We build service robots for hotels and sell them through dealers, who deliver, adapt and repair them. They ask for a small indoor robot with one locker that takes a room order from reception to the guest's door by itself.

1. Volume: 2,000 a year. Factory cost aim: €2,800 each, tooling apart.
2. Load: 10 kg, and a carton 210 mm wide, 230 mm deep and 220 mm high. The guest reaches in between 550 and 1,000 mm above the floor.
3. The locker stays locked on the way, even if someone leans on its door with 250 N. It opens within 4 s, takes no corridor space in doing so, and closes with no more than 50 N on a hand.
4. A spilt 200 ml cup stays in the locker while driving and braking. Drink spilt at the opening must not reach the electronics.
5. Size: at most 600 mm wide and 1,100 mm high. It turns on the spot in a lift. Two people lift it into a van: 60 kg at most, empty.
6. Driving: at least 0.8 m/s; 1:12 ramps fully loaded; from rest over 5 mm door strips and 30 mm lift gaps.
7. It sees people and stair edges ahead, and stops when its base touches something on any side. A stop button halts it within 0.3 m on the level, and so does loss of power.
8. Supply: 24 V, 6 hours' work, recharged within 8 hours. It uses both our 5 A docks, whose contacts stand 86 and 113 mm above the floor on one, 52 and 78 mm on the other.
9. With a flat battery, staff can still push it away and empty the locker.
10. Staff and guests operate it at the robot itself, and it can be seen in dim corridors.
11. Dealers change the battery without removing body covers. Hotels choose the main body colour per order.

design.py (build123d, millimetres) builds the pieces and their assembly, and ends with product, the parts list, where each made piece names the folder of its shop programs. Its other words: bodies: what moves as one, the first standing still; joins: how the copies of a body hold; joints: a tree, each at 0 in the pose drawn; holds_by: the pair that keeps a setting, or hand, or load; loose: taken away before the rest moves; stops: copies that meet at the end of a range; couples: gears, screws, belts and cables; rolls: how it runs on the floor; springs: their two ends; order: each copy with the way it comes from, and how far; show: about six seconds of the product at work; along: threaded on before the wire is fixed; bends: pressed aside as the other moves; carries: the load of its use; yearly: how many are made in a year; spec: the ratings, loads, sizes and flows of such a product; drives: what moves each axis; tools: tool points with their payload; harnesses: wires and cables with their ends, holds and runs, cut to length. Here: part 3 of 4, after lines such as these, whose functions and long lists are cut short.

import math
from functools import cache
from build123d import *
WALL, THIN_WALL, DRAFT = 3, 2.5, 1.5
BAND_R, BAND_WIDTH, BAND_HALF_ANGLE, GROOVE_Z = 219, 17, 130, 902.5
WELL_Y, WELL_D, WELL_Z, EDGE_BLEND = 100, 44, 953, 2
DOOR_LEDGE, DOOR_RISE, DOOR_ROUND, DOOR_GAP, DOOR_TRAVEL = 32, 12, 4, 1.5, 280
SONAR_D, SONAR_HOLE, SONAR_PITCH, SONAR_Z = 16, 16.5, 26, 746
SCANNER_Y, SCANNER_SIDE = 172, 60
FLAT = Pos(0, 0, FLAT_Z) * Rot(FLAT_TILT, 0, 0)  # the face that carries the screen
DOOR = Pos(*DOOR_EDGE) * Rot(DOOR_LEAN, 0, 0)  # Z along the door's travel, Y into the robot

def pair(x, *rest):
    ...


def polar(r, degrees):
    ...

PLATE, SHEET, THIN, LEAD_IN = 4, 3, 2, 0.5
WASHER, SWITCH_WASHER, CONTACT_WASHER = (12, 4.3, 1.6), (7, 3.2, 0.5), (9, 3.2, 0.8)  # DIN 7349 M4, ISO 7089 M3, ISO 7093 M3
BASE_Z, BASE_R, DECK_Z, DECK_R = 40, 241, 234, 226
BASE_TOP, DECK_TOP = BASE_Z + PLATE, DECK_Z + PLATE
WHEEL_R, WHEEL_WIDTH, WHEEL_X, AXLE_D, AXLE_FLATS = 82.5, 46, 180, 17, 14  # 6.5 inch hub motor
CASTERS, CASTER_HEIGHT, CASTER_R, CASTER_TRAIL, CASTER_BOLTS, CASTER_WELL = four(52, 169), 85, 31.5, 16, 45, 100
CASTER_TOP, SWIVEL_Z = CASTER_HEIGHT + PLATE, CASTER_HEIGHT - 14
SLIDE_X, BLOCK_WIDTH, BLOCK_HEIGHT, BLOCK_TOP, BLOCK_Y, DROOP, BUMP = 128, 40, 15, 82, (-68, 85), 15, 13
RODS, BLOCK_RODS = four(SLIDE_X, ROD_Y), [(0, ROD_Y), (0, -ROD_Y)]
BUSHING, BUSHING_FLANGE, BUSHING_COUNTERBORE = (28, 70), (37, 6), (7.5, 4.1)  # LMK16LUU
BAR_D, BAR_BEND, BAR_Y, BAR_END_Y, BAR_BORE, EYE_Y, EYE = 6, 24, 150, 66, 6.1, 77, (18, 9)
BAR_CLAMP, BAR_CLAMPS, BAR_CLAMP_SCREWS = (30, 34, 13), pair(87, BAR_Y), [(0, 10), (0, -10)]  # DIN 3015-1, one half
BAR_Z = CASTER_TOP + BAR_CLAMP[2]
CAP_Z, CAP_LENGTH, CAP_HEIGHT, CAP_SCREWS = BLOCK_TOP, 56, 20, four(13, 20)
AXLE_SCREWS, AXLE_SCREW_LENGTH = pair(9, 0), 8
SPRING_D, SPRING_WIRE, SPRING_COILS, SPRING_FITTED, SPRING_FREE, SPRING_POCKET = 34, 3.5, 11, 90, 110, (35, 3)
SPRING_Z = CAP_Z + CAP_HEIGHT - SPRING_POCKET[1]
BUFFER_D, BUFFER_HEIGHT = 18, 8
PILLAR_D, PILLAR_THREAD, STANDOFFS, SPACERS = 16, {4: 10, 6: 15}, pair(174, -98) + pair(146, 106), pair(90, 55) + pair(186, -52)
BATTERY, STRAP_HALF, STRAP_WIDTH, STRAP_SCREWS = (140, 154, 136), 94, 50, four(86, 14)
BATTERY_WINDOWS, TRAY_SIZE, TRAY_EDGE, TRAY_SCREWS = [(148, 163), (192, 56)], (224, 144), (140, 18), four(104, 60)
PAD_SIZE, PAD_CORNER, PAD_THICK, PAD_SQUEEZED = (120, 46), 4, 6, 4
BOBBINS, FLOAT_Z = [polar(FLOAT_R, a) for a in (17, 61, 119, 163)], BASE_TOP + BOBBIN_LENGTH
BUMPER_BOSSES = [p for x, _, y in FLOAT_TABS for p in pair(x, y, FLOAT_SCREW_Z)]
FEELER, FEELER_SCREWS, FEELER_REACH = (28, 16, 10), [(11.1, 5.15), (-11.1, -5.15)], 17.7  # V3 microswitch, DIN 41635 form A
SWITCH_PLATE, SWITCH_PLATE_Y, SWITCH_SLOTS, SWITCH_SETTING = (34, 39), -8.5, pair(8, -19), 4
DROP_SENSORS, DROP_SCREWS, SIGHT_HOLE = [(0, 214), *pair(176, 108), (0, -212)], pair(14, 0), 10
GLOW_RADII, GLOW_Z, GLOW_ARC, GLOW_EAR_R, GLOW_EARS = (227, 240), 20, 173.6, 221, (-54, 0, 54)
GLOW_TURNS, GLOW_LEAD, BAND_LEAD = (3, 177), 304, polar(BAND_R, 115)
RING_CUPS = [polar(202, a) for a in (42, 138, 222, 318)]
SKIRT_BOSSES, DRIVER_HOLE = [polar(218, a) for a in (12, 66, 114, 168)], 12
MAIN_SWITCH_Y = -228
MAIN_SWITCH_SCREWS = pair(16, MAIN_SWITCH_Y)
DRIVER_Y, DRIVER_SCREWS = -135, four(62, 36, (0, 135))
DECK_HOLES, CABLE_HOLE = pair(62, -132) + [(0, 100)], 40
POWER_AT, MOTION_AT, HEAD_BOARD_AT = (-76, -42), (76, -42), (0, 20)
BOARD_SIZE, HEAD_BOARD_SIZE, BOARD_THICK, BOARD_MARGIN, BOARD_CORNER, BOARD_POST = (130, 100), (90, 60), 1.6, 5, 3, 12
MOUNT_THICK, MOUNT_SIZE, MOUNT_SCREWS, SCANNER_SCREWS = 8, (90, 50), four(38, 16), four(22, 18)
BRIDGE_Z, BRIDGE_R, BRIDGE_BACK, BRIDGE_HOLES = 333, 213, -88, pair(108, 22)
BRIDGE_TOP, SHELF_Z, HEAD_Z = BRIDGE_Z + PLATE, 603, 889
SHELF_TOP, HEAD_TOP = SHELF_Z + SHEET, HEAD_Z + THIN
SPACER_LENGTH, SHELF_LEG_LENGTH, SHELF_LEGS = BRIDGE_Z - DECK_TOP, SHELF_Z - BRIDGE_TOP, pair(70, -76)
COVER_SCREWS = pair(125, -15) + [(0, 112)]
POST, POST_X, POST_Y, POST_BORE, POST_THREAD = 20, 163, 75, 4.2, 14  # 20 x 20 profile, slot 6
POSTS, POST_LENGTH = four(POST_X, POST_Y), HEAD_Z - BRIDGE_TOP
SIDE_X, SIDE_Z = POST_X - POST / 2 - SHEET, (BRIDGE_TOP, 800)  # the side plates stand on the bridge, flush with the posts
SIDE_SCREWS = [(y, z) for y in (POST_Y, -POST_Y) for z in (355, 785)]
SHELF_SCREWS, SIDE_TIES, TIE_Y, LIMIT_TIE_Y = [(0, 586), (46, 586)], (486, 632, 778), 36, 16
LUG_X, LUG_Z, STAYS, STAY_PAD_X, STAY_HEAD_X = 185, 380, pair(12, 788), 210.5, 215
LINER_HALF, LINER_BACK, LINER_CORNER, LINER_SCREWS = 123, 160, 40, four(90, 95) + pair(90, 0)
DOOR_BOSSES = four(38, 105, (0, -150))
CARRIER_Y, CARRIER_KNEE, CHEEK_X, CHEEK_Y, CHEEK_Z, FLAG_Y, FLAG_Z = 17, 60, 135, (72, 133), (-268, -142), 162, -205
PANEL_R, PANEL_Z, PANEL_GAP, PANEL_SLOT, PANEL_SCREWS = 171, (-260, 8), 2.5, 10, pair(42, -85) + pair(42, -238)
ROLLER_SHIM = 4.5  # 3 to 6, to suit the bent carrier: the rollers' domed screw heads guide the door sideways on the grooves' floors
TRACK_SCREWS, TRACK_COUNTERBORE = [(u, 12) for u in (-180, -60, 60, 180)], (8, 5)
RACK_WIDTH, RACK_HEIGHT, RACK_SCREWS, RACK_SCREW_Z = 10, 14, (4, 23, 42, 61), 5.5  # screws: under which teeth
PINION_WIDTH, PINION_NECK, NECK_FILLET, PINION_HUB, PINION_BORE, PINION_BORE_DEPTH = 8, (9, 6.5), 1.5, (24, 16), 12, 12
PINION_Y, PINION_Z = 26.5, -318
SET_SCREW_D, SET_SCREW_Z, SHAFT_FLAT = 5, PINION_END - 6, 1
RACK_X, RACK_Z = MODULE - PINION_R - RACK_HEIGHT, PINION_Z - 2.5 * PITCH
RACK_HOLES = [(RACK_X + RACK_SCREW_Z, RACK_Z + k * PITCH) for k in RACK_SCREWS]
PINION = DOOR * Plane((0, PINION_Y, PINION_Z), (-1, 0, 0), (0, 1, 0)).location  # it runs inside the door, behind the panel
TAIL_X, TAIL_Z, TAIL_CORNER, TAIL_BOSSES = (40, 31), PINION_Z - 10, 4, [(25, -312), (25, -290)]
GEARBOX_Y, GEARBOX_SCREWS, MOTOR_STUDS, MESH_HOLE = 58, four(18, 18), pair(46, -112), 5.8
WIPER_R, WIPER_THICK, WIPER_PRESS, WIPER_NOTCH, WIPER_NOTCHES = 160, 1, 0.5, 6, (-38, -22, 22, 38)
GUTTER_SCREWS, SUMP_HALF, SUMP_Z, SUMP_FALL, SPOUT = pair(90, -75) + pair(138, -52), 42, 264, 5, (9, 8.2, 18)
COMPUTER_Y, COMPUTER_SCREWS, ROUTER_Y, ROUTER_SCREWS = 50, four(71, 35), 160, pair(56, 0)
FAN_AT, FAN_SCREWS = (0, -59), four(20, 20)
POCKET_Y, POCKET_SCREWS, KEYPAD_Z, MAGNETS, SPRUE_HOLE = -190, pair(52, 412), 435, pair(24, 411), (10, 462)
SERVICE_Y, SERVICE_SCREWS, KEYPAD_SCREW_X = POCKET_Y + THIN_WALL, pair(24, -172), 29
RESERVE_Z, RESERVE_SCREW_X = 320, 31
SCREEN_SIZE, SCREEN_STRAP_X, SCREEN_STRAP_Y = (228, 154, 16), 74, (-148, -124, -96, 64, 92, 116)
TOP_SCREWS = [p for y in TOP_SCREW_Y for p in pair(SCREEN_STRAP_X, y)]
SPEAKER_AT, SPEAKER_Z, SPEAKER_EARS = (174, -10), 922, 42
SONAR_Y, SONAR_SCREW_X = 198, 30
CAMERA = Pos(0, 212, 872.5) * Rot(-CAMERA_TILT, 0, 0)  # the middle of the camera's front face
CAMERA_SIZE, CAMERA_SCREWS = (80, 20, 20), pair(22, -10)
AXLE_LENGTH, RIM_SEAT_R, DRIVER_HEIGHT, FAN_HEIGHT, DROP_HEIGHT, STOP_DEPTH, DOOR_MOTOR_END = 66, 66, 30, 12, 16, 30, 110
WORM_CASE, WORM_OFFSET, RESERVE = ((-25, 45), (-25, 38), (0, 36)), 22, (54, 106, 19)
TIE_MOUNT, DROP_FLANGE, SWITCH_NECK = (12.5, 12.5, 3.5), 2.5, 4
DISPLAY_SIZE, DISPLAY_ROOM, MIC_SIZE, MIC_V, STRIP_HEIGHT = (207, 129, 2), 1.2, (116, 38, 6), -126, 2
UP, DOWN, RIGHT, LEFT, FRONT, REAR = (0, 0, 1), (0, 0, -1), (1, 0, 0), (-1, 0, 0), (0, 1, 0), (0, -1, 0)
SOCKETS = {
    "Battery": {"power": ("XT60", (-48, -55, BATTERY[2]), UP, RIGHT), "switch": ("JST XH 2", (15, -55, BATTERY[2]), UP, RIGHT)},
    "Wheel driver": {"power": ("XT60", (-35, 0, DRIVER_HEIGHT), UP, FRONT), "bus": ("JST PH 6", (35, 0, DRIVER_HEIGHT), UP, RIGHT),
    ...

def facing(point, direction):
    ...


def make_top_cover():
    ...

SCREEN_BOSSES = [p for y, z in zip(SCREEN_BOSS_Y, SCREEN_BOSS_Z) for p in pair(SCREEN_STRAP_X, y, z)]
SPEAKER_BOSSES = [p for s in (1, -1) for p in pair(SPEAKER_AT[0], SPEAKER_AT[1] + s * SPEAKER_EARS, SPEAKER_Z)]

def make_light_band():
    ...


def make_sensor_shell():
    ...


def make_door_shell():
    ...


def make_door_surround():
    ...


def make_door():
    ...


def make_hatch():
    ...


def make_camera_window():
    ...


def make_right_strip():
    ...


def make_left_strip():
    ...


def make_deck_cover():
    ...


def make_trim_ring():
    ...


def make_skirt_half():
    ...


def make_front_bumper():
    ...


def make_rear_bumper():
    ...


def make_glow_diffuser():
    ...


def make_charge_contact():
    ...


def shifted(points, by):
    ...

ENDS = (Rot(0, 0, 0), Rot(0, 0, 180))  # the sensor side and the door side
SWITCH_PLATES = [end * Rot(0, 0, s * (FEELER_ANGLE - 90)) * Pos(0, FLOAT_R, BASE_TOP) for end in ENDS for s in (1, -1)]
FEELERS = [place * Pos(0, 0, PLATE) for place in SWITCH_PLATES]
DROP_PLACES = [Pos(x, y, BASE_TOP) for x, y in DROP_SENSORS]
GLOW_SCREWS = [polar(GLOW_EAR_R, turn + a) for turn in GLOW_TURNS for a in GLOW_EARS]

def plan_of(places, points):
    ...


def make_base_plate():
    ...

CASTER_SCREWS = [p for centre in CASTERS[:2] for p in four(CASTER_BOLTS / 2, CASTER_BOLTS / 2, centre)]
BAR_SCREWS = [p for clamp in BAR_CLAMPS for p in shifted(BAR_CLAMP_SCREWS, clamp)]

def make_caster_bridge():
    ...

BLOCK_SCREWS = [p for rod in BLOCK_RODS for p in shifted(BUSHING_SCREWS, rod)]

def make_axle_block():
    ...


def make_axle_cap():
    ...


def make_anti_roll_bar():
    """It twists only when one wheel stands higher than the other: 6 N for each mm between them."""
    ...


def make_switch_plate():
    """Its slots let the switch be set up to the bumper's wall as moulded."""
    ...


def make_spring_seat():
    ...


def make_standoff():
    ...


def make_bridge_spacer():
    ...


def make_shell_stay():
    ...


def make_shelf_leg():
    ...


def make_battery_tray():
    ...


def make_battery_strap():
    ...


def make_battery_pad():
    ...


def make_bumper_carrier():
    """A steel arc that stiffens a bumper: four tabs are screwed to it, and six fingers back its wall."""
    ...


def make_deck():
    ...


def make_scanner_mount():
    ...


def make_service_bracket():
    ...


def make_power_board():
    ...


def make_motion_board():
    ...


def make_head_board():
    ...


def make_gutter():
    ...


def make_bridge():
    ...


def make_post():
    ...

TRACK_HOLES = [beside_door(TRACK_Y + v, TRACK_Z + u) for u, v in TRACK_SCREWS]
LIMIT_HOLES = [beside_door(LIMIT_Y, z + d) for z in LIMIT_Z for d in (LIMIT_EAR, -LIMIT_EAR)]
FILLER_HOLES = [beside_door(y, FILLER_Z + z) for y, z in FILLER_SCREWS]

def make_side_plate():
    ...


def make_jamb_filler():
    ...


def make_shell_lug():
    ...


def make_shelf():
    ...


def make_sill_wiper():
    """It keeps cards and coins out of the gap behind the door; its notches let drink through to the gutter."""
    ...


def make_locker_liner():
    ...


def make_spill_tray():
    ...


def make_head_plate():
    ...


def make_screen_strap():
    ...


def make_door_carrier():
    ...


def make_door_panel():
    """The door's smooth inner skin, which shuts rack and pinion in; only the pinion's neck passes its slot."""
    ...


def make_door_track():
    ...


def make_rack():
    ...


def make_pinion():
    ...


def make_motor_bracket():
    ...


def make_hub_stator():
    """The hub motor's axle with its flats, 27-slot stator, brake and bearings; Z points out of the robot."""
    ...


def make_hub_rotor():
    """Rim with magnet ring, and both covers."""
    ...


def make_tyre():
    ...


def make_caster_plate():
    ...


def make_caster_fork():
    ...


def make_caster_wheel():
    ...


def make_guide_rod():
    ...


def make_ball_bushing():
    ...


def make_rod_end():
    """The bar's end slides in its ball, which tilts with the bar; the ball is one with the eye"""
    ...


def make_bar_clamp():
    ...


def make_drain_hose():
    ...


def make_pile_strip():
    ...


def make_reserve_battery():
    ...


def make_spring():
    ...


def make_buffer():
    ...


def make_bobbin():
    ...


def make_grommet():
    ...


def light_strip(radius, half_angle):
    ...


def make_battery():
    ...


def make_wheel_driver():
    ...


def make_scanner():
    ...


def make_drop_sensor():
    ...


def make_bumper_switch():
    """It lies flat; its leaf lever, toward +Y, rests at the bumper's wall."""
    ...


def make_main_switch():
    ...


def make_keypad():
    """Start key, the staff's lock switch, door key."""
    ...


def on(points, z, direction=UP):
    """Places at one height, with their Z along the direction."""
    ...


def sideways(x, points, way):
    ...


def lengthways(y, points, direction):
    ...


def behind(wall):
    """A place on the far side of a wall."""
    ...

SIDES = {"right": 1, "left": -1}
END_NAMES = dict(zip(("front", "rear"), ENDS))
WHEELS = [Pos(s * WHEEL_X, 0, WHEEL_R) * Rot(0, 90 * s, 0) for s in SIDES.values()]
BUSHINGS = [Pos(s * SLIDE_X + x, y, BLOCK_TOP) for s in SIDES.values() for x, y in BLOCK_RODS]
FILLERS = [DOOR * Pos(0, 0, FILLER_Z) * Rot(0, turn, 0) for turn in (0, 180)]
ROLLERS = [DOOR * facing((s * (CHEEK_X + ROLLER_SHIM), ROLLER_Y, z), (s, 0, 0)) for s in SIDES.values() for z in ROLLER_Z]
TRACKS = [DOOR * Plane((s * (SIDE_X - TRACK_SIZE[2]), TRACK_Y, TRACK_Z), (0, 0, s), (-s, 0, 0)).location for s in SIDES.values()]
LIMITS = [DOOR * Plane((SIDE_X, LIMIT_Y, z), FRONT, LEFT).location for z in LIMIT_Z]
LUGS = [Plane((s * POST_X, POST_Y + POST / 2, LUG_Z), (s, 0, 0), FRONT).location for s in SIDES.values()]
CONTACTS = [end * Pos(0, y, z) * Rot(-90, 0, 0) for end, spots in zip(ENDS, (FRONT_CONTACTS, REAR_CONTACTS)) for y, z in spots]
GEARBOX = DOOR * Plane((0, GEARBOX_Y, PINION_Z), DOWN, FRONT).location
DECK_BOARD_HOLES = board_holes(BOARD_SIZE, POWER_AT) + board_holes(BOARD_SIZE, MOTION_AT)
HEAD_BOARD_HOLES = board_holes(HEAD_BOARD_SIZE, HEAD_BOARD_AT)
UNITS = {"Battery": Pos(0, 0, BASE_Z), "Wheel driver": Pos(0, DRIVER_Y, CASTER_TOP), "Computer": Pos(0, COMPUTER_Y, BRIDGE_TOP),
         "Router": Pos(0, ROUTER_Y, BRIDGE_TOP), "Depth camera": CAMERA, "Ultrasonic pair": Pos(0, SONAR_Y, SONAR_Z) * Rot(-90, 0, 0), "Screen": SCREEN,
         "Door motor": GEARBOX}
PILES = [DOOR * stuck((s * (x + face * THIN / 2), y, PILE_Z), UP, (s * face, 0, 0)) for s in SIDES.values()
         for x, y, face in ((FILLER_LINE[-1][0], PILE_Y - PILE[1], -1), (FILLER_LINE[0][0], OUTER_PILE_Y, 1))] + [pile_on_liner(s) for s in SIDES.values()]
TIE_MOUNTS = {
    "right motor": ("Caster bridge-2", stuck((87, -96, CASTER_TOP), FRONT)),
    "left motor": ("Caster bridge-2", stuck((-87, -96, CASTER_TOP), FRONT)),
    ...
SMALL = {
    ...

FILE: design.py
    "rod feet": ("Screw M6x16", on(RODS, BASE_Z, DOWN)),
    "bar clamps": ("Screw M6x30", on(BAR_SCREWS, BAR_Z + BAR_CLAMP[2])),
    "tray nuts": ("Clinch nut M4", on(STRAP_SCREWS, BASE_Z - THIN, DOWN)),
    "strap": ("Screw M4x8", on(STRAP_SCREWS, BASE_Z + THIN)),
    "tray": ("Screw M4x8", on(TRAY_SCREWS, BASE_Z - THIN, DOWN)),
    "driver": ("Screw M4x6", on(plan_of(ENDS[1:], DRIVER_SCREWS), CASTER_TOP + SHEET)),
    "drop sensors": ("Screw M3x6", on(plan_of(DROP_PLACES, DROP_SCREWS), BASE_TOP + DROP_FLANGE)),
    "main switch": ("Screw M3x6", on(MAIN_SWITCH_SCREWS, BASE_Z - 2, DOWN)),
    "glow": ("Screw M4x8", on(GLOW_SCREWS, BASE_Z - THIN_WALL, DOWN)),
    "switch washers": ("Washer M3", on(plan_of(FEELERS, FEELER_SCREWS), BASE_TOP + PLATE + FEELER[2])),
    "bumper switches": ("Screw M3x14", on(plan_of(FEELERS, FEELER_SCREWS), BASE_TOP + PLATE + FEELER[2] + SWITCH_WASHER[2])),
    "plate washers": ("Thick washer M4", on(plan_of(SWITCH_PLATES, SWITCH_SLOTS), BASE_TOP + PLATE)),
    "switch plates": ("Screw M4x10", on(plan_of(SWITCH_PLATES, SWITCH_SLOTS), BASE_TOP + PLATE + WASHER[2])),
    "bobbins": ("Screw M4x6", on(plan_of(ENDS, BOBBINS), FLOAT_Z + THIN)),
    "standoffs": ("Screw M6x16", on(STANDOFFS, BASE_Z, DOWN)),
    "spring studs": ("Stud M6x16", on(pair(SLIDE_X, 0), DECK_TOP)),
    "spacers": ("Screw M6x16", on(SPACERS, DECK_Z, DOWN)),
    "deck": ("Screw M6x16", on(STANDOFFS + RODS, DECK_TOP)),
    "bridge": ("Screw M6x16", on(SPACERS, BRIDGE_TOP)),
    "deck posts": ("Board post", on(DECK_BOARD_HOLES, DECK_Z)),
    "head posts": ("Board post", on(HEAD_BOARD_HOLES, HEAD_Z)),
    "deck boards": ("Screw M3x6", on(DECK_BOARD_HOLES, DECK_Z + BOARD_POST + BOARD_THICK)),
    "head board": ("Screw M3x6", on(HEAD_BOARD_HOLES, HEAD_Z + BOARD_POST + BOARD_THICK)),
    "scanner": ("Countersunk screw M3x12", on(shifted(SCANNER_SCREWS, (0, SCANNER_Y)), DECK_TOP, DOWN)),
    "scanner mount": ("Screw M4x12", on(shifted(MOUNT_SCREWS, (0, SCANNER_Y)), DECK_TOP + MOUNT_THICK)),
    "service bracket": ("Screw M4x8", on(SERVICE_SCREWS, DECK_TOP + SHEET)),
    "pocket nuts": ("Clinch nut M4", lengthways(SERVICE_Y + SHEET, POCKET_SCREWS, FRONT)),
    "keypad": ("Screw M3x6", lengthways(SERVICE_Y - 2, pair(KEYPAD_SCREW_X, KEYPAD_Z), REAR)),
    "reserve": ("Screw M3x6", lengthways(SERVICE_Y - 2, pair(RESERVE_SCREW_X, RESERVE_Z), REAR)),
    "ring": ("Screw M4x8", on(RING_CUPS, DECK_TOP + THIN_WALL)),
    "skirt": ("Screw M4x8", on(plan_of(ENDS, SKIRT_BOSSES), DECK_Z, DOWN)),
    "deck cover": ("Tapping screw 3.5x13", on(COVER_SCREWS, BRIDGE_TOP)),
    "computer": ("Screw M4x8", on(shifted(COMPUTER_SCREWS, (0, COMPUTER_Y)), BRIDGE_TOP + SHEET)),
    "router": ("Screw M4x6", on(shifted(ROUTER_SCREWS, (0, ROUTER_Y)), BRIDGE_TOP + THIN)),
    "fan": ("Screw M4x16", on(shifted(FAN_SCREWS, FAN_AT), BRIDGE_TOP + FAN_HEIGHT)),
    "gutter": ("Screw M4x6", on(GUTTER_SCREWS, BRIDGE_Z - THIN, DOWN)),
    "leg feet": ("Screw M4x12", on(SHELF_LEGS, BRIDGE_Z, DOWN)),
    "leg heads": ("Screw M4x12", on(SHELF_LEGS, SHELF_TOP + WALL)),
    "post feet": ("Screw M5x12", on(POSTS, BRIDGE_Z, DOWN)),
    "post heads": ("Screw M5x12", on(POSTS, HEAD_TOP)),
    "limit switches": ("Screw M3x6", sideways(SIDE_X - 2, LIMIT_HOLES, -1)),
    "shelf nuts": ("Clinch nut M5", [p for s in SIDES.values() for p in sideways(s * (SIDE_X - SHEET), SHELF_SCREWS, -s)]),
    "shelf": ("Screw M5x10", [p for s in SIDES.values() for p in sideways(s * (SIDE_X + SHEET), SHELF_SCREWS, s)]),
    "gearbox": ("Screw M4x10", [GEARBOX * p for p in on(GEARBOX_SCREWS, -PLATE, DOWN)]),
    "motor studs": ("Stud M4x16", on(MOTOR_STUDS, SHELF_TOP)),
    "motor washers": ("Thick washer M4", on(MOTOR_STUDS, SHELF_Z - PLATE, DOWN)),
    "motor bracket": ("Lock nut M4", on(MOTOR_STUDS, SHELF_Z - PLATE - WASHER[2], DOWN)),
    "pinion": ("Set screw M5x6", [PINION * facing((SHAFT_FLAT - PINION_BORE / 2 - 6, 0, SET_SCREW_Z), LEFT)]),
    "roller nuts": ("Clinch nut M5", [p * behind(ROLLER_SHIM + PLATE) for p in ROLLERS]),
    "roller washers": ("Shim", [p * Pos(0, 0, -ROLLER_SHIM) for p in ROLLERS]),
    "rollers": ("Screw M5x16", [p * Pos(0, 0, 5) for p in ROLLERS]),
    "rack": ("Screw M4x12", [DOOR * p for p in lengthways(CARRIER_Y, RACK_HOLES, REAR)]),
    "door panel": ("Screw M4x8", [DOOR * p for p in lengthways(CARRIER_Y + PLATE + THIN, PANEL_SCREWS, FRONT)]),
    "door": ("Tapping screw 3.5x13", [DOOR * p for p in lengthways(CARRIER_Y + PLATE, DOOR_BOSSES, FRONT)]),
    "panel tail": ("Tapping screw 3.5x13", [DOOR * p for p in lengthways(CARRIER_Y, TAIL_BOSSES, REAR)]),
    "liner nuts": ("Clinch nut M4", on(LINER_SCREWS, SHELF_Z, DOWN)),
    "liner": ("Screw M4x10", on(LINER_SCREWS, SHELF_TOP + WALL)),
    "camera": ("Screw M3x6", [CAMERA * p for p in on(CAMERA_SCREWS, -CAMERA_SIZE[2] / 2 - THIN, DOWN)]),
    "sonar": ("Tapping screw 3.5x9.5", lengthways(SONAR_Y - 2, pair(SONAR_SCREW_X, SONAR_Z), REAR)),
    "sensor shell": ("Tapping screw 3.5x13", lengthways(POST_Y + POST / 2, pair(LUG_X, LUG_Z), REAR)),
    "shell seams": ("Countersunk screw M4x12", [p for s in SIDES.values() for p in sideways(s * STAY_HEAD_X, STAYS, s)]),
    "door shell": ("Screw M4x8", lengthways(POCKET_Y, POCKET_SCREWS, REAR)),
    "strap nuts": ("Clinch nut M4", on(TOP_SCREWS, HEAD_TOP + THIN)),
    "screen": ("Tapping screw 3.5x9.5", [Pos(*p) * behind(THIN) for p in SCREEN_BOSSES + SPEAKER_BOSSES]),
    "top": ("Screw M4x8", on(TOP_SCREWS, HEAD_Z, DOWN)),
}
for k, (name, end) in enumerate(END_NAMES.items()):
    SMALL |= {
        f"{name} caster studs": ("Stud M6x16", on(plan_of([end], CASTER_SCREWS), CASTER_TOP)),
        f"{name} casters": ("Lock nut M6", on(plan_of([end], CASTER_SCREWS), CASTER_HEIGHT - SHEET, DOWN)),
        f"{name} carrier": ("Tapping screw 3.5x9.5", [end * facing((x, y - THIN, z), REAR) for x, y, z in BUMPER_BOSSES]),
        f"{name} skirt inserts": ("Insert M4", on(plan_of([end], SKIRT_BOSSES), DECK_TOP, DOWN)),
        f"{name} contact washers": ("Brass washer", [p * behind(THIN) for p in CONTACTS[2 * k:2 * k + 2]]),
        f"{name} contacts": ("Screw M3x8", [p * behind(THIN + CONTACT_WASHER[2]) for p in CONTACTS[2 * k:2 * k + 2]]),
    }
for k, (name, s) in enumerate(SIDES.items()):
    SMALL |= {
        f"{name} bushings": ("Cap screw M4x12", on(shifted(BLOCK_SCREWS, (s * SLIDE_X, 0)), BLOCK_TOP + BUSHING_FLANGE[1] - BUSHING_COUNTERBORE[1])),
        f"{name} cap": ("Screw M6x30", on(shifted(CAP_SCREWS, (s * SLIDE_X, 0)), CAP_Z + CAP_HEIGHT)),
        f"{name} axle": ("Set screw M5x8", on(shifted(AXLE_SCREWS, (s * SLIDE_X, 0)), WHEEL_R + AXLE_FLATS / 2 + AXLE_SCREW_LENGTH)),
        f"{name} slot nuts": ("Slot nut", [Plane((s * (SIDE_X + SHEET), y, z), FRONT, (-s, 0, 0)).location for y, z in SIDE_SCREWS] + [LUGS[k]]),
        f"{name} side plate": ("Screw M5x8", sideways(s * SIDE_X, SIDE_SCREWS, -s) + [LUGS[k] * Pos(0, 0, SHEET)]),
        f"{name} stays": ("Screw M4x10", sideways(s * SIDE_X, STAYS, -s)),
        f"{name} track nuts": ("Clinch nut M4", sideways(s * (SIDE_X + SHEET), TRACK_HOLES, s)),
        f"{name} track": ("Cap screw M4x12", [TRACKS[k] * p for p in on(TRACK_SCREWS, -TRACK_COUNTERBORE[1])]),
        f"{name} filler": ("Screw M4x6", sideways(s * (SIDE_X + SHEET + THIN), FILLER_HOLES, s)),
    }


def copies(shape, places):
    return [place * shape for place in places]


def small(piece):
    return [place for name, places in SMALL.values() if name == piece for place in places]


def named(*sets):
    """The names of these sets' copies."""
    count, names = {}, {}
    for key, (piece, places) in SMALL.items():
        names[key] = [f"{piece}-{count.get(piece, 0) + k + 1}" for k in range(len(places))]
        count[piece] = count.get(piece, 0) + len(places)
    return [name for key in sets for name in names[key]]


def at(place, *point):
    return [round(v, 3) for v in (place * Pos(*point or (0, 0, 0))).position]


def way(place, direction=UP):
    return [round(v, 5) + 0 for v in (place * Pos(*direction)).position - place.position]


# ---------------------------------------------------------------- Order of assembly
def put(names, direction=UP, travel=40):
    return {"put": [names] if isinstance(names, str) else names, "from": list(direction), "travel": travel}


def fit(*sets, travel=30):
    """Steps that bring sets of small parts in along their axes."""
    steps = []
    for key in sets:
        alike = {}
        for name, place in zip(named(key), SMALL[key][1]):
            alike.setdefault(tuple(way(place)), []).append(name)
        steps += [put(names, direction, travel) for direction, names in alike.items()]
    return steps


def aside(name, first, steps, direction=UP, travel=60):
    """A sub-assembly, and the step that brings it in."""
    return [{"group": name, "steps": [{"put": [first] if isinstance(first, str) else first}, *steps]}, put(f"@{name}", direction, travel)]


def some(piece, *numbers):
    return [f"{piece}-{n}" for n in numbers]


def stick(*hosts):
    """Steps that stick the tie mounts on these copies."""
    return [put(f"Tie mount-{n}", way(place), 10) for n, (host, place) in enumerate(TIE_MOUNTS.values(), 1) if host in hosts]


def caster_steps(name, n):
    casters = [put([f"Caster {part}-{k}" for part in ("plate", "fork", "wheel")], DOWN) for k in (2 * n - 1, 2 * n)]
    return aside(f"{name} casters", f"Caster bridge-{n}", [*fit(f"{name} caster studs"), *casters, *fit(f"{name} casters"), *stick(f"Caster bridge-{n}")])


def wheel_steps(name, n):
    steps = [put(some("Ball bushing", 2 * n - 1, 2 * n)), *fit(f"{name} bushings", travel=80), put(f"Rod end-{n}"),
             put([f"Hub stator-{n}", f"Hub rotor-{n}", f"Tyre-{n}"], UP, 120), put(f"Axle cap-{n}", UP, 80), *fit(f"{name} cap", f"{name} axle")]
    return aside(f"{name} drive", f"Axle block-{n}", steps, UP, 240)


def bumper_steps(name, n, inward):
    outward, two = [-v for v in inward], (2 * n - 1, 2 * n)
    steps = [put(some("Charge contact", *two), outward), *fit(f"{name} contact washers", f"{name} contacts"), put(f"Bumper carrier-{n}", inward, 260), *fit(f"{name} carrier")]
    return aside(f"{name} bumper", f"{name.title()} bumper-1", steps, outward, 260)

def side_steps(name, n, s, extras=()):
    nuts = [put(nut, UP, POST_LENGTH) for nut in named(f"{name} slot nuts")]
    steps = [*fit(f"{name} track nuts"), put(some("Shell stay", 2 * n - 1, 2 * n), (s, 0, 0)), *fit(f"{name} stays"),
             put(some("Post", n, n + 2), (s, 0, 0)), *nuts, put(f"Shell lug-{n}", FRONT), *fit(f"{name} side plate"),
             put(f"Door track-{n}", (-s, 0, 0)), *fit(f"{name} track"),
             *aside(f"{name} filler", f"Jamb filler-{n}", [put(f"Pile strip-{k}", way(PILES[k - 1])) for k in (2 * n - 1, 2 * n)], way(DOOR, REAR)),
             *fit(f"{name} filler"), *extras]
    return aside(f"{name} side", f"Side plate-{n}", steps, (s, 0, 0), 90)


DOOR_BODY = ["Door-1", "Door panel-1", "Door carrier-1", "Rack-1", *some("Roller inner ring", 1, 2, 3, 4), *named("roller nuts", "roller washers", "rollers", "rack", "door", "door panel", "panel tail")]
DOOR_OPEN = {name: way(DOOR, (0, 0, -DOOR_TRAVEL)) for name in DOOR_BODY + some("Roller", 1, 2, 3, 4)}
ORDER = [
    {"put": ["Base plate-1"]},
    put("Glow strip-1", DOWN), put(some("Glow diffuser", 1, 2), DOWN), put("Main switch-1", DOWN), *fit("glow", "main switch"),
    put(some("Buffer", 1, 2) + some("Drop sensor", 1, 2, 3, 4) + some("Switch plate", 1, 2, 3, 4) + some("Bobbin", *range(1, 9))), *stick("Base plate-1"),
    *fit("drop sensors", "plate washers", "switch plates"), put(some("Bumper switch", 1, 2, 3, 4)), *fit("switch washers", "bumper switches"),
    *caster_steps("front", 1), *caster_steps("rear", 2), *fit("caster bridges"),
    put("Wheel driver-1"), *fit("driver"), *stick("Wheel driver-1"),
    put(some("Guide rod", 1, 2, 3, 4)), *fit("rod feet"), *wheel_steps("right", 1), *wheel_steps("left", 2),
    *aside("anti-roll bar", "Anti-roll bar-1", [put(some("Bar clamp", 1, 2)), put(some("Bar clamp", 3, 4), DOWN)], FRONT, 200), *fit("bar clamps"),
    *aside("battery", "Battery tray-1", [
        *fit("tray nuts"), put("Battery-1"), *aside("strap", "Battery strap-1", [put("Battery pad-1", DOWN, 150)], UP, 150), *fit("strap")], DOWN, 150),
    *fit("tray"),
    *bumper_steps("front", 1, REAR), *bumper_steps("rear", 2, FRONT), *fit("bobbins"),
    put(some("Standoff", 1, 2, 3, 4) + some("Spring", 1, 2)), *fit("standoffs"), put("Drain hose-1", UP, 100),
    *aside("deck", "Deck-1", [
        *fit("deck posts", "spring studs"), put(some("Grommet", 1, 2, 3)), put(some("Spring seat", 1, 2), DOWN), put(some("Buffer", 3, 4), DOWN),
        put(some("Bridge spacer", 1, 2, 3, 4)), *fit("spacers"),
        *aside("scanner", "Scanner mount-1", [put("Laser scanner-1"), *fit("scanner")]), *fit("scanner mount"),
        *aside("service panel", "Service bracket-1", [*fit("pocket nuts"), put(["Service keypad-1", "Reserve battery-1"], REAR), *fit("keypad", "reserve")]), *fit("service bracket"),
        *stick("Deck-1", "Service bracket-1")], UP, 130),
    *fit("deck"), put(["Power board-1", "Motion board-1"]), *fit("deck boards"),
    put("Trim ring-1", UP, 230), *fit("ring", travel=60),
    put("Deck cover-1", UP, 60),
    *aside("frame", "Bridge-1", [
        put(["Grommet-4", "Grommet-5", "Computer-1", "Router-1", "Fan-1"]), *fit("computer", "router", "fan"), put(some("Antenna", 1, 2)), *stick("Bridge-1"),
        put(some("Shelf leg", 1, 2)), *fit("leg feet"),
        *side_steps("left", 2, -1),
        *aside("door", "Door carrier-1", [
            *fit("roller nuts", "roller washers"), *[put([f"Roller inner ring-{k}", f"Roller-{k}"], way(p)) for k, p in enumerate(ROLLERS, 1)], *fit("rollers"),
            put("Rack-1", way(DOOR, FRONT)), *fit("rack"), put("Door-1", way(DOOR, REAR)), *fit("door")], RIGHT, 30),
        *side_steps("right", 1, 1, [put(some("Limit switch", 1, 2), LEFT), *fit("limit switches")]), *fit("post feet"),
        put("Gutter-1", DOWN), *fit("gutter"),
        *aside("shelf", "Shelf-1", [
            *fit("shelf nuts", "liner nuts", "motor studs"), put("Sill wiper-1", DOWN),
            *aside("door drive", "Motor bracket-1", [
                put(["Door motor-1", "Door motor shaft-1"], way(DOOR, FRONT)), *fit("gearbox"), put("Pinion-1", way(DOOR, REAR)), *fit("pinion")], DOWN),
            *fit("motor washers", "motor bracket")], way(DOOR, FRONT), 260), *fit("shelf"),
        {"put": ["Door panel-1"], "turn": {"at": at(DOOR, 0, CARRIER_Y + PLATE, PINION_Z), "axis": LEFT, "angle": 2.5},  # its tail slips down beside the pinion's neck
         "path": [way(DOOR, (0, 0, 60)), way(DOOR, (0, 200, 0)), [0, 0, 300]]}, *fit("door panel", "panel tail"),
        {"group": "liner", "steps": [{"put": ["Locker liner-1"]}, put("Pile strip-5", RIGHT), put("Pile strip-6", LEFT)]},
        {"put": ["@liner"], "path": [[0, 0, 4], [0, 260, 0]]}, *fit("liner", "leg heads"), put("Spill tray-1", way(DOOR, (0, 0.09, 1)), 290),
        *aside("head", "Head plate-1", [*fit("head posts"), put("Head board-1"), *fit("head board"), put("Depth camera-1", way(CAMERA)), *fit("camera")]),
        *fit("post heads"), *stick("Locker liner-1", "Head plate-1")], UP, 170),
    *fit("bridge"), {"put": named("deck cover"), "path": [[0, 0, 150], [0, 260, 0]]},
    *aside("sensor shell", "Sensor shell-1", [put(["Camera window-1", "Ultrasonic pair-1"], REAR), *fit("sonar")], FRONT, 230), *fit("sensor shell"),
    *aside("door shell", "Door shell-1", [put("Door surround-1", FRONT, 12)], REAR, 230), *fit("shell seams", "door shell"),
    *aside("hatch", "Hatch-1", [put(some("Magnet", 1, 2), FRONT)], REAR),
    put("Right strip-1", RIGHT), put("Left strip-1", LEFT),
    *aside("top", "Top cover-1", [
        put("Band strip-1"), put("Light band-1"), put(["Stop label-1", "Lean label-1"]),
        put(["Stop button-1", "Stop button head-1"], UP, 60), put("Stop button nut-1", DOWN),
        put(["Screen-1", "Display-1"], DOWN, 70), put(["Microphone array-1", *some("Speaker", 1, 2)], DOWN),
        *[step for n in (1, 2) for step in aside(f"screen strap {n}", f"Screen strap-{n}", [put(named("strap nuts")[n - 1::2])], DOWN)], *fit("screen")]),
    {"put": named("top"), "path": [[0, 0, -60], [0, -360, 0]], "aside": DOOR_OPEN},  # its own drive runs the door down, and the pinion turns
    *[step for n, (name, end) in enumerate(END_NAMES.items(), 1) for step in aside(f"{name} skirt", f"Skirt half-{n}", fit(f"{name} skirt inserts"), way(end, FRONT), 260)],
    *fit("skirt", travel=220),
]


# ---------------------------------------------------------------- Wiring
# Nets of each plug, from pin 1 on
PACK, DRIVE, TWELVE = ("GND", "BATTERY"), ("GND", "+24V_DRIVE"), ("+12V", "GND")
CHARGE = ("CHARGE_FRONT", "CHARGE_REAR")  # each with GND on pin 2
CAN = ("CANH", "CANL", "GND")
LINK = ("DRIVE_SENSE", "PRECHARGE_ON", "RELAY_ON", "STOP_SENSE", "PACK_SENSE", "DOCK_SENSE", "ENABLE", "STOP_B", "STOP_A", "+24V_MOTION", *CAN)
BRAKE = ("STOP_B", "BRAKE")
TO_DRIVER = (*CAN, "RUN", *BRAKE)
TO_HEAD, TO_COMPUTER = ("+12V", "STOP_A", "STOP_B", "ENABLE", *CAN), ("+24V_AUX", *CAN)
TO_DOOR = ("DOOR_1", "DOOR_2", "+5V", "GND", "DOOR_A", "DOOR_B")
TO_LIMITS = ("+5V", "GND", "SHUT", "+5V", "GND", "OPEN")
TO_DROPS, TO_FEELERS = [("+5V", "GND", f"DROP_{n}") for n in range(1, 5)], [(f"BUMP_{n}", "GND") for n in range(1, 5)]
TO_FRONT, TO_REAR = TO_DROPS[:3] + TO_FEELERS[:2], TO_DROPS[3:] + TO_FEELERS[2:] + [("+24V_MOTION", "GLOW")]  # one plug each, unit after unit
TO_KEYS, TO_RESERVE = ("RESCUE", "RESERVE", "START", "DOOR_KEY", "GND", "ENABLE", "RUN", "BRAKE"), ("+27V", "GND")
TO_STOP, TO_BAND, TO_SONAR = ("STOP_A", "STOP_B", "STOP_A", "ENABLE"), ("+12V", "BAND"), ("+5V", "TRIGGER", "ECHO", "GND")
PHASES, FEEDBACK = ("U", "V", "W"), ("+5V", "GND", "HALL_U", "HALL_V", "HALL_W", "ENC_A", "ENC_B", "NTC")
SIGNAL_COLOURS = ("yellow", "green", "blue", "white", "orange", "violet", "grey", "brown")


def on_board(name, ref, **more):
    return {"board": f"{name} board-1", "ref": ref, "keyed": f"label {name[0]}-{ref} on the lead", **more}


def in_socket(name, socket, n=1, place=None, **more):
    (plug, mouth, out, row), place = SOCKETS[name][socket], UNITS.get(name, place)
    return {"on": f"{name}-{n}", "by": plug, "at": at(place, *mouth), "out": way(place, out), "row": way(place, row), **more}


def lead(copy, point, out):
    return {"on": copy, "by": "lead", "at": list(point), "out": list(out)}


def ring(n):
    return {"on": f"Brass washer-{n}", "by": "ring M3", "at": at(CONTACTS[n - 1], 0, 0, -THIN - CONTACT_WASHER[2]), "out": LEFT, "row": way(CONTACTS[n - 1], DOWN)}


def drop_lead(n):
    return lead(f"Drop sensor-{n}", at(DROP_PLACES[n - 1], 0, 0, DROP_HEIGHT), UP)


def feeler_lead(n):
    return lead(f"Bumper switch-{n}", at(FEELERS[n - 1], 0, -FEELER[1] / 2, 7), way(FEELERS[n - 1], REAR))


def tie(mount, bundle):
    place = TIE_MOUNTS[mount][1]
    return {"tie": f"Tie mount-{list(TIE_MOUNTS).index(mount) + 1}", "at": at(place, 0, 0, TIE_MOUNT[2] + bundle / 2), "along": way(place, RIGHT)}


def side_ties(side, y, bundle, count=3):
    """Ties up the outside of a side plate."""
    return {f"s{k}": {"tie": f"Side plate-{1 if side > 0 else 2}", "at": [side * (SIDE_X + SHEET + bundle / 2), y, z], "along": UP} for k, z in enumerate(SIDE_TIES[:count], 1)}


def wires(nets, size, amps, to="b", first=1):
    """Wires from end a, starting at its pin first, to the other end's pins in turn; signals carry next to nothing."""
    colours = ["black" if net == "GND" else "red" if net and (net[0] == "+" or net in PACK + CHARGE) else None for net in nets]
    return [[net, f"a.{first + k}", f"{to}.{k + 1}", f"{size} {colour or SIGNAL_COLOURS[k % 8]}", amps if colour or net in LOADED else 0.05]
            for k, (net, colour) in enumerate(zip(nets, colours)) if net]


def fanned(units, size, amps):
    """Wires from end a to the ends b, c and so on, each taking the next pins."""
    return [wire for k, nets in enumerate(units) for wire in wires(nets, size, amps, "bcdefg"[k], 1 + sum(map(len, units[:k])))]


def charging(net):
    return [[net, "a.1", "b.1", "AWG18 red", 5], ["GND", "a.2", "c.1", "AWG18 black", 5]]


def harness(name, after, ends, runs, leads, holds=None):
    """ends are a, b, c and so on; leads is a list of wires, or one ready-made cable."""
    content = {"cables": [{**leads, "from": "a", "to": "b"}]} if isinstance(leads, dict) else {"wires": leads}
    return {"name": name, "after": after, "ends": dict(zip("abcdefg", ends)), "holds": holds or {}, "runs": runs, **content}


def covered(cover, *via):
    return {"via": list(via), "cover": cover}


LOADED = (*PHASES, *BRAKE, "STOP_A", "RESERVE", "RESCUE", "DOOR_1", "DOOR_2", "GLOW", "BAND", "SPEAKER_1", "SPEAKER_2")
PATCH = {"kind": "slim Cat6 patch cable", "d": 3.8, "amps": 0.1}
BOARDS_ON = named("deck boards")[-1]
EARLY = {"after": BOARDS_ON}  # plugged while the deck lies open

# Rails
#   +24V         battery, 21 to 29.4 V, through the 20 A fuse; charged at 5 A through a 7 A fuse, each pair of contacts by its own ideal diode
#   +24V_DRIVE   through the 30 A relay to the wheel driver, 14 A at rated load. With relay and precharge switch off it bleeds to 0 V, or the
#                relay is welded. The precharge, 10 ohm behind a 0.75 A fuse, has 0.3 s to bring it within 4 V of the pack; then the relay closes
#   +24V_AUX     5 A fuse, then a switch on the power board, open while docked with RELAY_ON off: computer 1.1 A, 12 V converter 1 A
#   +24V_MOTION  from between this fuse and switch, through a 2 A fuse and a diode, 0.7 A
#   STOP_A       from there too, through a 1.5 A fuse and a diode to both contacts of the stop button
#   STOP_B       behind the first contact: brake coils 0.6 A, relay coil and precharge. The pressed button always applies the brakes
#   +27V         reserve battery, 2 A fuse: through the lock switch and diodes to STOP_A and, by a 0.75 A fuse, +24V_MOTION
#   +12V         LM2596 on the power board, 3 A fuse: screen 0.7 A, band, router and scanner 0.35 A each
#   +5V, +3V3    made on the motion board and on the head board, 1 A
# Loads and inputs
#   hub motors, Hall sensors, encoders   wheel driver                          Right motor, Left motor; commanded over Driver bus
#   wheel brakes, 0.3 A each             switch on the motion board            Driver bus, Right motor, Left motor
#   door motor, its encoder              DRV8871 on the motion board           Door motor
#   door limits, keys                    motion board                          Door limits, Keypad
#   drop sensors, bumpers, underglow     motion board                          Front sensors, Rear sensors
#   stop button, first contact           relay coil, brakes and door bridge    Stop button, Head loom, Board link
#   stop button, second contact          the wheel driver's enable input       Stop button, Head loom, Board link, Keypad, Driver bus
#   ultrasonic pair, light band          head board                            Ultrasonic pair, Light band
#   scanner, screen, camera              computer, the first two by the router Scanner network, Screen network, Camera
#   speakers, microphones                screen                                Right speaker, Left speaker, Microphones
#   fan                                  the computer's 12 V fan socket        Fan
# The staff's lock switch, turned, opens the driver's enable, which also drops relay and precharge; it lifts the brakes and connects the
# reserve battery, so that a dead robot can be pushed away and emptied. The controller heeds the door key only while this switch is turned.
# Every loom from the deck to the upper frame ends in a plug, which is led up through deck cover and bridge as they are lowered.
HARNESSES = [
    *[harness(f"{side.title()} motor", f"@{side} drive", [lead(f"Hub stator-{n}", (s * (WHEEL_X - AXLE_LENGTH), 0, WHEEL_R), (-s, 0, 0)),
                                                         in_socket("Wheel driver", f"phases {s}"), in_socket("Wheel driver", f"sensors {s}")],
              [["a", 117, [s * 89, -25, 86], "t"], ["t", 57, "b"], ["t", 90, [s * 85, -145, 105], "c"]],
              wires(PHASES, "AWG16 silicone", 14) + wires(FEEDBACK + BRAKE, "AWG26 silicone", 0.3, "c", 4), {"t": tie(f"{side} motor", 8)})
      for n, (side, s) in enumerate(SIDES.items(), 1)],
    harness("Main switch", "@battery", [lead("Main switch-1", (0, MAIN_SWITCH_Y, BASE_Z + SWITCH_NECK), UP), in_socket("Battery", "switch")],
            [covered("sleeve", "a", 150, [15, -217, 62], [17, -206, 95], [15, -184, 132], "t", 175, [14, -110, 140], [15, -90, 205], "b")], wires(("WAKE_1", "WAKE_2"), "AWG24", 0.05), {"t": tie("main switch", 3.4)}),
    harness("Battery", BOARDS_ON, [on_board("Power", "J1"), in_socket("Battery", "power", keyed="the live battery has sleeves, the driver pins")],
            [["a", 390, [-86, -104, 300], [-71, -132, 260], [-70, -132, 225], [-78, -130, 158], [-76, -108, 134], [-68, -90, 162], [-56, -86, 210], "b"]],
            wires(PACK, "AWG12 silicone", 17)),  # its loop lets the pack out below with the plugs on
    harness("Driver power", BOARDS_ON, [on_board("Power", "J2"), in_socket("Wheel driver", "power", keyed="the driver has pins, the live battery sleeves")],
            [["a", 232, [-57, -104, 298], [-54, -130, 260], [-54, -130, 225], "b"]], wires(DRIVE, "AWG12 silicone", 14)),
    harness("Driver bus", BOARDS_ON, [on_board("Motion", "J2"), in_socket("Wheel driver", "bus")],
            [covered("twisted", "a", 212, [52, -105, 278], [55, -128, 250], [55, -130, 225], "b")], wires(TO_DRIVER, "AWG26", 0.6)),
    harness("Board link", BOARDS_ON, [on_board("Power", "J5"), on_board("Motion", "J1")], [["a", 70, [0, -42, 280], "b"]], wires(LINK, "AWG24", 1.2)),
    harness("Front contacts", BOARDS_ON, [on_board("Power", "J3"), ring(1), ring(2)],
            [["a", 115, [-120, 5, 280], [-100, 26, 250], "u", 300, [-25, 55, 255], [-8, 98, 245], [-8, 104, 200], [-22, 152, 125], "t"],
             ["t", 78, [-28, 224, 110], "b"], ["t", 78, [-28, 224, 88], "c"]], charging(CHARGE[0]), {"t": tie("front contacts", 4.8), "u": tie("deck contacts", 4.8)}),
    harness("Rear contacts", BOARDS_ON, [on_board("Power", "J4"), ring(3), ring(4)],
            [["a", 195, [-105, -120, 285], [-66, -144, 255], [-68, -144, 224], "u", 180, [-130, -140, 200], [-100, -140, 118], "t"],
             ["t", 125, [-70, -198, 96], [-42, -224, 82], "b"], ["t", 140, [-74, -200, 94], [-56, -210, 68], [-38, -226, 54], "c"]], charging(CHARGE[1]), {"t": tie("rear contacts", 4.8), "u": tie("under left", 4.8)}),
    harness("Front sensors", BOARDS_ON, [on_board("Motion", "J5", fitted_in_place=True), *map(drop_lead, (1, 2, 3)), *map(feeler_lead, (1, 2))],
            [["a", 110, [55, 15, 285], [34, 26, 258], "u"], covered("braid", "u", 240, [20, 80, 260], [9, 100, 240], [9, 100, 200], [13, 92, 120], "t"),
             ["t", 130, [12, 150, 93], [4, 200, 93], "b"],
             ["t", 160, [34, 138, 93], [70, 124, 94], [102, 123, 86], "r"], ["r", 80, [160, 122, 76], "c"], ["r", 50, "e"],
             ["t", 185, [-6, 138, 93], [-70, 124, 94], [-102, 123, 86], "l"], ["l", 80, [-160, 122, 76], "d"], ["l", 50, "f"]],
            fanned(TO_FRONT, "AWG26", 0.05), {"t": tie("front sensors", 6), "u": tie("deck sensors", 6), "r": tie("corner 1", 3), "l": tie("corner 2", 3)}),
    harness("Rear sensors", BOARDS_ON, [on_board("Motion", "J6", fitted_in_place=True), drop_lead(4), *map(feeler_lead, (3, 4)), lead("Glow strip-1", (*polar(sum(GLOW_RADII) / 2, GLOW_LEAD), BASE_Z), UP)],
            [covered("sleeve", "a", 145, [76, -108, 278], [69, -134, 250], [72, -136, 224], "u", 180, [130, -138, 200], [100, -140, 118], "t"),
             ["t", 135, [70, -194, 95], [28, -212, 88], "b"], ["t", 92, [104, -186, 76], [116, -182, 56], "e"],
             ["t", 155, [80, -186, 108], [30, -168, 138], "m", 180, [-80, -156, 132], [-112, -126, 100], "l", 50, "c"],
             ["t", 125, [108, -182, 98], [118, -155, 88], [112, -124, 66], "r", 50, "d"]], fanned(TO_REAR, "AWG26", 0.2),
            {"t": tie("rear sensors", 4.5), "u": tie("under right", 4.5), "m": tie("across driver", 2), "l": tie("corner 3", 2), "r": tie("corner 4", 2)}),
    harness("Keypad", BOARDS_ON, [on_board("Motion", "J7"), lead("Service keypad-1", (0, SERVICE_Y - 3, KEYPAD_Z - 10), DOWN)],
            [["a", 145, [35, -104, 270], [30, -130, 252], [24, -164, 254], "t", 76, "u", 70, [0, -183, 398], "b"]], wires(TO_KEYS, "AWG26", 1),
            {"t": tie("keypad foot", 4), "u": tie("keypad", 4)}),
    harness("Reserve battery", BOARDS_ON, [on_board("Motion", "J8"), lead("Reserve battery-1", (RESERVE[0] / 2, SERVICE_Y - 8, RESERVE_Z - 46), RIGHT)],
            [covered("sleeve", "a", 80, [101, -105, 272], "t", 115, [85, -176, 252], "b")], wires(TO_RESERVE, "AWG24", 1), {"t": tie("reserve", 3.4)}),
    harness("Scanner power", BOARDS_ON, [on_board("Power", "J8"), lead("Laser scanner-1", (8, SCANNER_Y - SCANNER_SIDE / 2, 272), REAR)],
            [covered("sleeve", "a", 165, [-25, 30, 280], "b")], wires(TWELVE, "AWG22", 0.35)),
    harness("Scanner network", "@frame", [lead("Laser scanner-1", (-12, SCANNER_Y - SCANNER_SIDE / 2, 272), REAR), in_socket("Router", "scanner")],
            [["a", 385, [-35, 70, 274], [-80, 26, 285], [-110, 26, 318], [-113, 32, 352], [-118, 75, 372], [-105, 132, 355], "b"]], PATCH),
    harness("Router power", "@frame", [on_board("Power", "J9", **EARLY), in_socket("Router", "power")],
            [covered("sleeve", "a", 360, [-70, 14, 298], [-117, 20, 320], [-120, 26, 350], [-132, 70, 352], [-115, 155, 345], [-80, 180, 350], "b")], wires(TWELVE, "AWG22", 0.35)),
    harness("Computer power", "@frame", [on_board("Power", "J7", **EARLY), in_socket("Computer", "power")],
            [covered("twisted", "a", 140, [-98, 18, 320], [-97, 24, 345], [-84, 29, 361], "b")], wires(TO_COMPUTER, "AWG22", 1.1)),
    harness("Fan", "Fan-1", [in_socket("Computer", "fan"), lead("Fan-1", (FAN_AT[0] - 25, FAN_AT[1], BRIDGE_TOP + 8), LEFT)], [["a", 65, "b"]], wires(TWELVE, "AWG24", 0.1)),
    harness("Computer network", "@frame", [in_socket("Computer", "network"), in_socket("Router", "computer")], [["a", 130, [122, 110, 354], "b"]], PATCH),
    harness("Door motor", "@frame", [on_board("Motion", "J3", **EARLY), in_socket("Door motor", "lead")],
            [covered("braid", "a", 255, [65, -35, 292], [99, 16, 320], [99, 12, 356], [92, -28, 358], "t", 175, [15, -52, 372], [-20, -92, 415], "b")],
            wires(TO_DOOR, "AWG24", 0.5), {"t": tie("door motor", 5)}),
    harness("Door limits", "@frame", [on_board("Motion", "J4", **EARLY), *[in_socket("Limit switch", "lead", n, place, keyed="by the lengths of the branches") for n, place in enumerate(LIMITS, 1)]],
            [covered("sleeve", "a", 290, [60, 4, 300], [112, 13, 320], [116, 14, 360], [152, 16, 430], "s1"), ["s1", 150, [170, 16, 560], "s2", 108, [164, 16, 668], [152, 10, 695], [145, -12, 692], "b"],
             ["s1", 150, [152, 14, 512], [144, 12, 490], [144, 12, 428], "c"]],
            wires(TO_LIMITS[:3], "AWG26", 0.05) + wires(TO_LIMITS[3:], "AWG26", 0.05, "c", 4), side_ties(1, LIMIT_TIE_Y, 4, 2)),
    harness("Head loom", "@frame", [on_board("Power", "J6", **EARLY), on_board("Head", "J1")],
            [covered("braid", "a", 410, [-50, 22, 305], [75, 32, 305], [112, 30, 325], [116, 31, 360], [152, 36, 430], "s1", 148, "s2", 148, "s3", 180, [160, 36, 885], [145, 36, 906], "t"),
             ["t", 88, [55, 22, 924], "b"]], wires(TO_HEAD, "AWG22", 1.2), {**side_ties(1, TIE_Y, 6), "t": tie("head", 6)}),
    harness("Camera", "@frame", [in_socket("Depth camera", "data"), in_socket("Computer", "camera")],
            [["a", 125, [92, 184, 858], "t", 162, "u", 320, [80, 155, 560], [114, 62, 400], "b"]], {"kind": "USB cable", "d": 4, "amps": 0.5},
            {"t": tie("camera high", 4), "u": tie("camera low", 4)}),
    harness("Screen network", "@frame", [in_socket("Router", "screen"), in_socket("Screen", "network")],
            [["a", 240, [-102, 148, 372], [-122, 80, 398], [-150, 40, 430], "s1", 148, "s2", 148, "s3", 213, [-159, 38, 890], [-156, 39, 932], "b"]], PATCH, side_ties(-1, TIE_Y, 3.8)),
    harness("Ultrasonic pair", "@frame", [on_board("Head", "J5"), in_socket("Ultrasonic pair", "data")],
            [covered("sleeve", "a", 135, [10, 62, 918], [-30, 105, 897], "u", 130, [-58, 168, 897], [-66, 180, 880], "t"),
             ["t", 145, [-55, 172, 745], [-20, 172, 735], "b"]],
            wires(TO_SONAR, "AWG26", 0.05), {"t": tie("sonar", 3), "u": tie("head sonar", 3)}),
    *[harness(f"{side.title()} speaker", f"Speaker-{n}", [in_socket("Screen", f"speaker {s}"), lead(f"Speaker-{n}", (s * (SPEAKER_AT[0] - 14), SPEAKER_AT[1] - 20, SPEAKER_Z - 8), (-s, 0, 0))],
              [["a", 55, "b"]], wires(("SPEAKER_1", "SPEAKER_2"), "AWG26", 0.6)) for n, (side, s) in enumerate(SIDES.items(), 1)],
    harness("Microphones", "Microphone array-1", [in_socket("Screen", "microphones"), lead("Microphone array-1", at(FLAT, 0, MIC_V, -WALL - MIC_SIZE[2]), way(FLAT, DOWN))],
            [covered("twisted", "a", 80, [0, -92, 900], "b")], wires(("+5V", "USB_N", "USB_P", "GND"), "AWG28", 0.1)),
    harness("Screen power", "@frame", [on_board("Head", "J2"), in_socket("Screen", "power")], [["a", 175, [40, -12, 920], [90, -15, 900], [135, 0, 915], "b"]], wires(TWELVE, "AWG22", 0.7)),
    harness("Stop button", "Stop button nut-1", [on_board("Head", "J3", after="@top"), lead("Stop button-1", (0, WELL_Y, WELL_Z - STOP_DEPTH), DOWN)],
            [["a", 155, [5, 55, 928], [45, 80, 905], [20, 102, 902], "b"]], wires(TO_STOP, "AWG24", 0.7)),
    harness("Light band", "Band strip-1", [on_board("Head", "J4", after="@top", fitted_in_place=True), lead("Band strip-1", (*BAND_LEAD, GROOVE_Z), DOWN)],
            [["a", 195, [-32, 60, 920], [-50, 120, 897], [-84, 170, 896], [-90, 190, 892], "b"]], wires(TO_BAND, "AWG24", 0.35)),
]


if __name__ == "__main__":
    assembly = Compound(children=[
        Pos(0, 0, BASE_Z) * make_base_plate(),  # Base plate-1
        Location() * make_top_cover(),  # Top cover-1
        Location() * make_light_band(),  # Light band-1
        Location() * make_sensor_shell(),  # Sensor shell-1
        Location() * make_door_shell(),  # Door shell-1
        Location() * make_door_surround(),  # Door surround-1
        DOOR * make_door(),  # Door-1
        Location() * make_hatch(),  # Hatch-1
        Location() * make_camera_window(),  # Camera window-1
        Location() * make_right_strip(),  # Right strip-1
        Location() * make_left_strip(),  # Left strip-1
        Location() * make_deck_cover(),  # Deck cover-1
        Location() * make_trim_ring(),  # Trim ring-1
        *copies(make_skirt_half(), ENDS),  # Skirt half
        ENDS[0] * make_front_bumper(),  # Front bumper-1
        ENDS[1] * make_rear_bumper(),  # Rear bumper-1
        *copies(make_glow_diffuser(), [Rot(0, 0, a) for a in GLOW_TURNS]),  # Glow diffuser
        *copies(make_charge_contact(), CONTACTS),  # Charge contact
        *copies(make_caster_bridge(), ENDS),  # Caster bridge
        *copies(make_axle_block(), [Pos(p) for p in pair(SLIDE_X, 0, BLOCK_TOP)]),  # Axle block
        *copies(make_axle_cap(), [Pos(p) * behind(0) for p in pair(SLIDE_X, 0, CAP_Z)]),  # Axle cap
        Pos(0, 0, BAR_Z) * make_anti_roll_bar(),  # Anti-roll bar-1
        *copies(make_spring(), [Pos(p) for p in pair(SLIDE_X, 0, SPRING_Z)]),  # Spring
        *copies(make_spring_seat(), [Pos(p) for p in pair(SLIDE_X, 0, SPRING_Z + SPRING_FITTED)]),  # Spring seat
        *copies(make_standoff(), on(STANDOFFS, BASE_TOP)),  # Standoff
        *copies(make_bridge_spacer(), on(SPACERS, DECK_TOP)),  # Bridge spacer
        Pos(0, 0, BASE_Z - THIN) * make_battery_tray(),  # Battery tray-1
        Pos(0, 0, BASE_Z) * make_battery_strap(),  # Battery strap-1
        Pos(0, 0, BASE_Z + BATTERY[2] + PAD_SQUEEZED - PAD_THICK) * make_battery_pad(),  # Battery pad-1
        *copies(make_bumper_carrier(), ENDS),  # Bumper carrier
        *copies(make_switch_plate(), SWITCH_PLATES),  # Switch plate
        Pos(0, 0, DECK_Z) * make_deck(),  # Deck-1
        Pos(0, SCANNER_Y, DECK_TOP) * make_scanner_mount(),  # Scanner mount-1
        Location() * make_service_bracket(),  # Service bracket-1
        Pos(*POWER_AT, DECK_Z + BOARD_POST) * make_power_board(),  # Power board-1
        Pos(*MOTION_AT, DECK_Z + BOARD_POST) * make_motion_board(),  # Motion board-1
        Pos(*HEAD_BOARD_AT, HEAD_Z + BOARD_POST) * make_head_board(),  # Head board-1
        Pos(0, 0, BRIDGE_Z) * make_bridge(),  # Bridge-1
        *copies(make_post(), on(POSTS, BRIDGE_TOP)),  # Post
        *copies(make_side_plate(), [Plane.YZ.offset(x).location for x in (SIDE_X, -SIDE_X - SHEET)]),  # Side plate
        *copies(make_shell_lug(), LUGS),  # Shell lug
        *copies(make_shell_stay(), [p for s in SIDES.values() for p in sideways(s * (SIDE_X + SHEET), STAYS, s)]),  # Shell stay
        Pos(0, 0, SHELF_Z) * make_shelf(),  # Shelf-1
        *copies(make_shelf_leg(), on(SHELF_LEGS, BRIDGE_TOP)),  # Shelf leg
        *copies(make_jamb_filler(), FILLERS),  # Jamb filler
        Pos(0, 0, SHELF_Z - WIPER_THICK) * make_sill_wiper(),  # Sill wiper-1
        Location() * make_gutter(),  # Gutter-1
        Location() * make_locker_liner(),  # Locker liner-1
        Pos(0, 0, SHELF_TOP + WALL) * make_spill_tray(),  # Spill tray-1
        Location() * make_head_plate(),  # Head plate-1
        *copies(make_screen_strap(), [Pos(p) for p in pair(SCREEN_STRAP_X, 0, 0)]),  # Screen strap
        DOOR * make_door_carrier(),  # Door carrier-1
        DOOR * make_door_panel(),  # Door panel-1
        *copies(make_door_track(), TRACKS),  # Door track
        DOOR * Plane((RACK_X, CARRIER_Y + PLATE + RACK_WIDTH / 2, RACK_Z), UP, RIGHT).location * make_rack(),  # Rack-1
        PINION * make_pinion(),  # Pinion-1
        Location() * make_motor_bracket(),  # Motor bracket-1
        *copies(make_hub_stator(), WHEELS),  # Hub stator
        *copies(make_hub_rotor(), WHEELS),  # Hub rotor
        *copies(make_tyre(), WHEELS),  # Tyre
        *copies(make_caster_plate(), [Pos(*p) for p in CASTERS]),  # Caster plate
        *copies(make_caster_fork(), [Pos(*p) for p in CASTERS]),  # Caster fork
        *copies(make_caster_wheel(), [facing((x, y - CASTER_TRAIL, CASTER_R), RIGHT) for x, y in CASTERS]),  # Caster wheel
        *copies(make_guide_rod(), on(RODS, BASE_TOP)),  # Guide rod
        *copies(make_ball_bushing(), BUSHINGS),  # Ball bushing
        *copies(make_rod_end(), [Pos(p) for p in pair(SLIDE_X, EYE_Y, BAR_Z)]),  # Rod end
        *copies(make_bar_clamp(), [Pos(x, y, BAR_Z) * Rot(turn, 0, 0) for turn in (0, 180) for x, y in BAR_CLAMPS]),  # Bar clamp
        *copies(make_buffer(), on(pair(SLIDE_X, 0), BASE_TOP) + on(pair(SLIDE_X, 0), SPRING_Z + BUMP + BUFFER_HEIGHT, DOWN)),  # Buffer
        *copies(make_bobbin(), on(plan_of(ENDS, BOBBINS), BASE_TOP)),  # Bobbin
        *copies(make_bumper_switch(), FEELERS),  # Bumper switch
        *copies(make_grommet(), on(DECK_HOLES, DECK_Z) + on(BRIDGE_HOLES, BRIDGE_TOP - PLATE)),  # Grommet
        *copies(make_drop_sensor(), DROP_PLACES),  # Drop sensor
        UNITS["Battery"] * make_battery(),  # Battery-1
        UNITS["Wheel driver"] * make_wheel_driver(),  # Wheel driver-1
        Pos(0, MAIN_SWITCH_Y, BASE_Z) * make_main_switch(),  # Main switch-1
        Pos(0, 0, BASE_Z - STRIP_HEIGHT) * light_strip(sum(GLOW_RADII) / 2, GLOW_ARC - 1),  # Glow strip-1
        Pos(0, 0, GROOVE_Z) * light_strip(BAND_R, BAND_HALF_ANGLE),  # Band strip-1
        Pos(0, SCANNER_Y, DECK_TOP + MOUNT_THICK) * make_scanner(),  # Laser scanner-1
        Pos(0, SERVICE_Y, KEYPAD_Z) * Rot(90, 0, 0) * make_keypad(),  # Service keypad-1
        Pos(0, SERVICE_Y, RESERVE_Z) * Rot(90, 0, 0) * make_reserve_battery(),  # Reserve battery-1
        Location() * make_drain_hose(),  # Drain hose-1
        *copies(make_pile_strip(), PILES),  # Pile strip
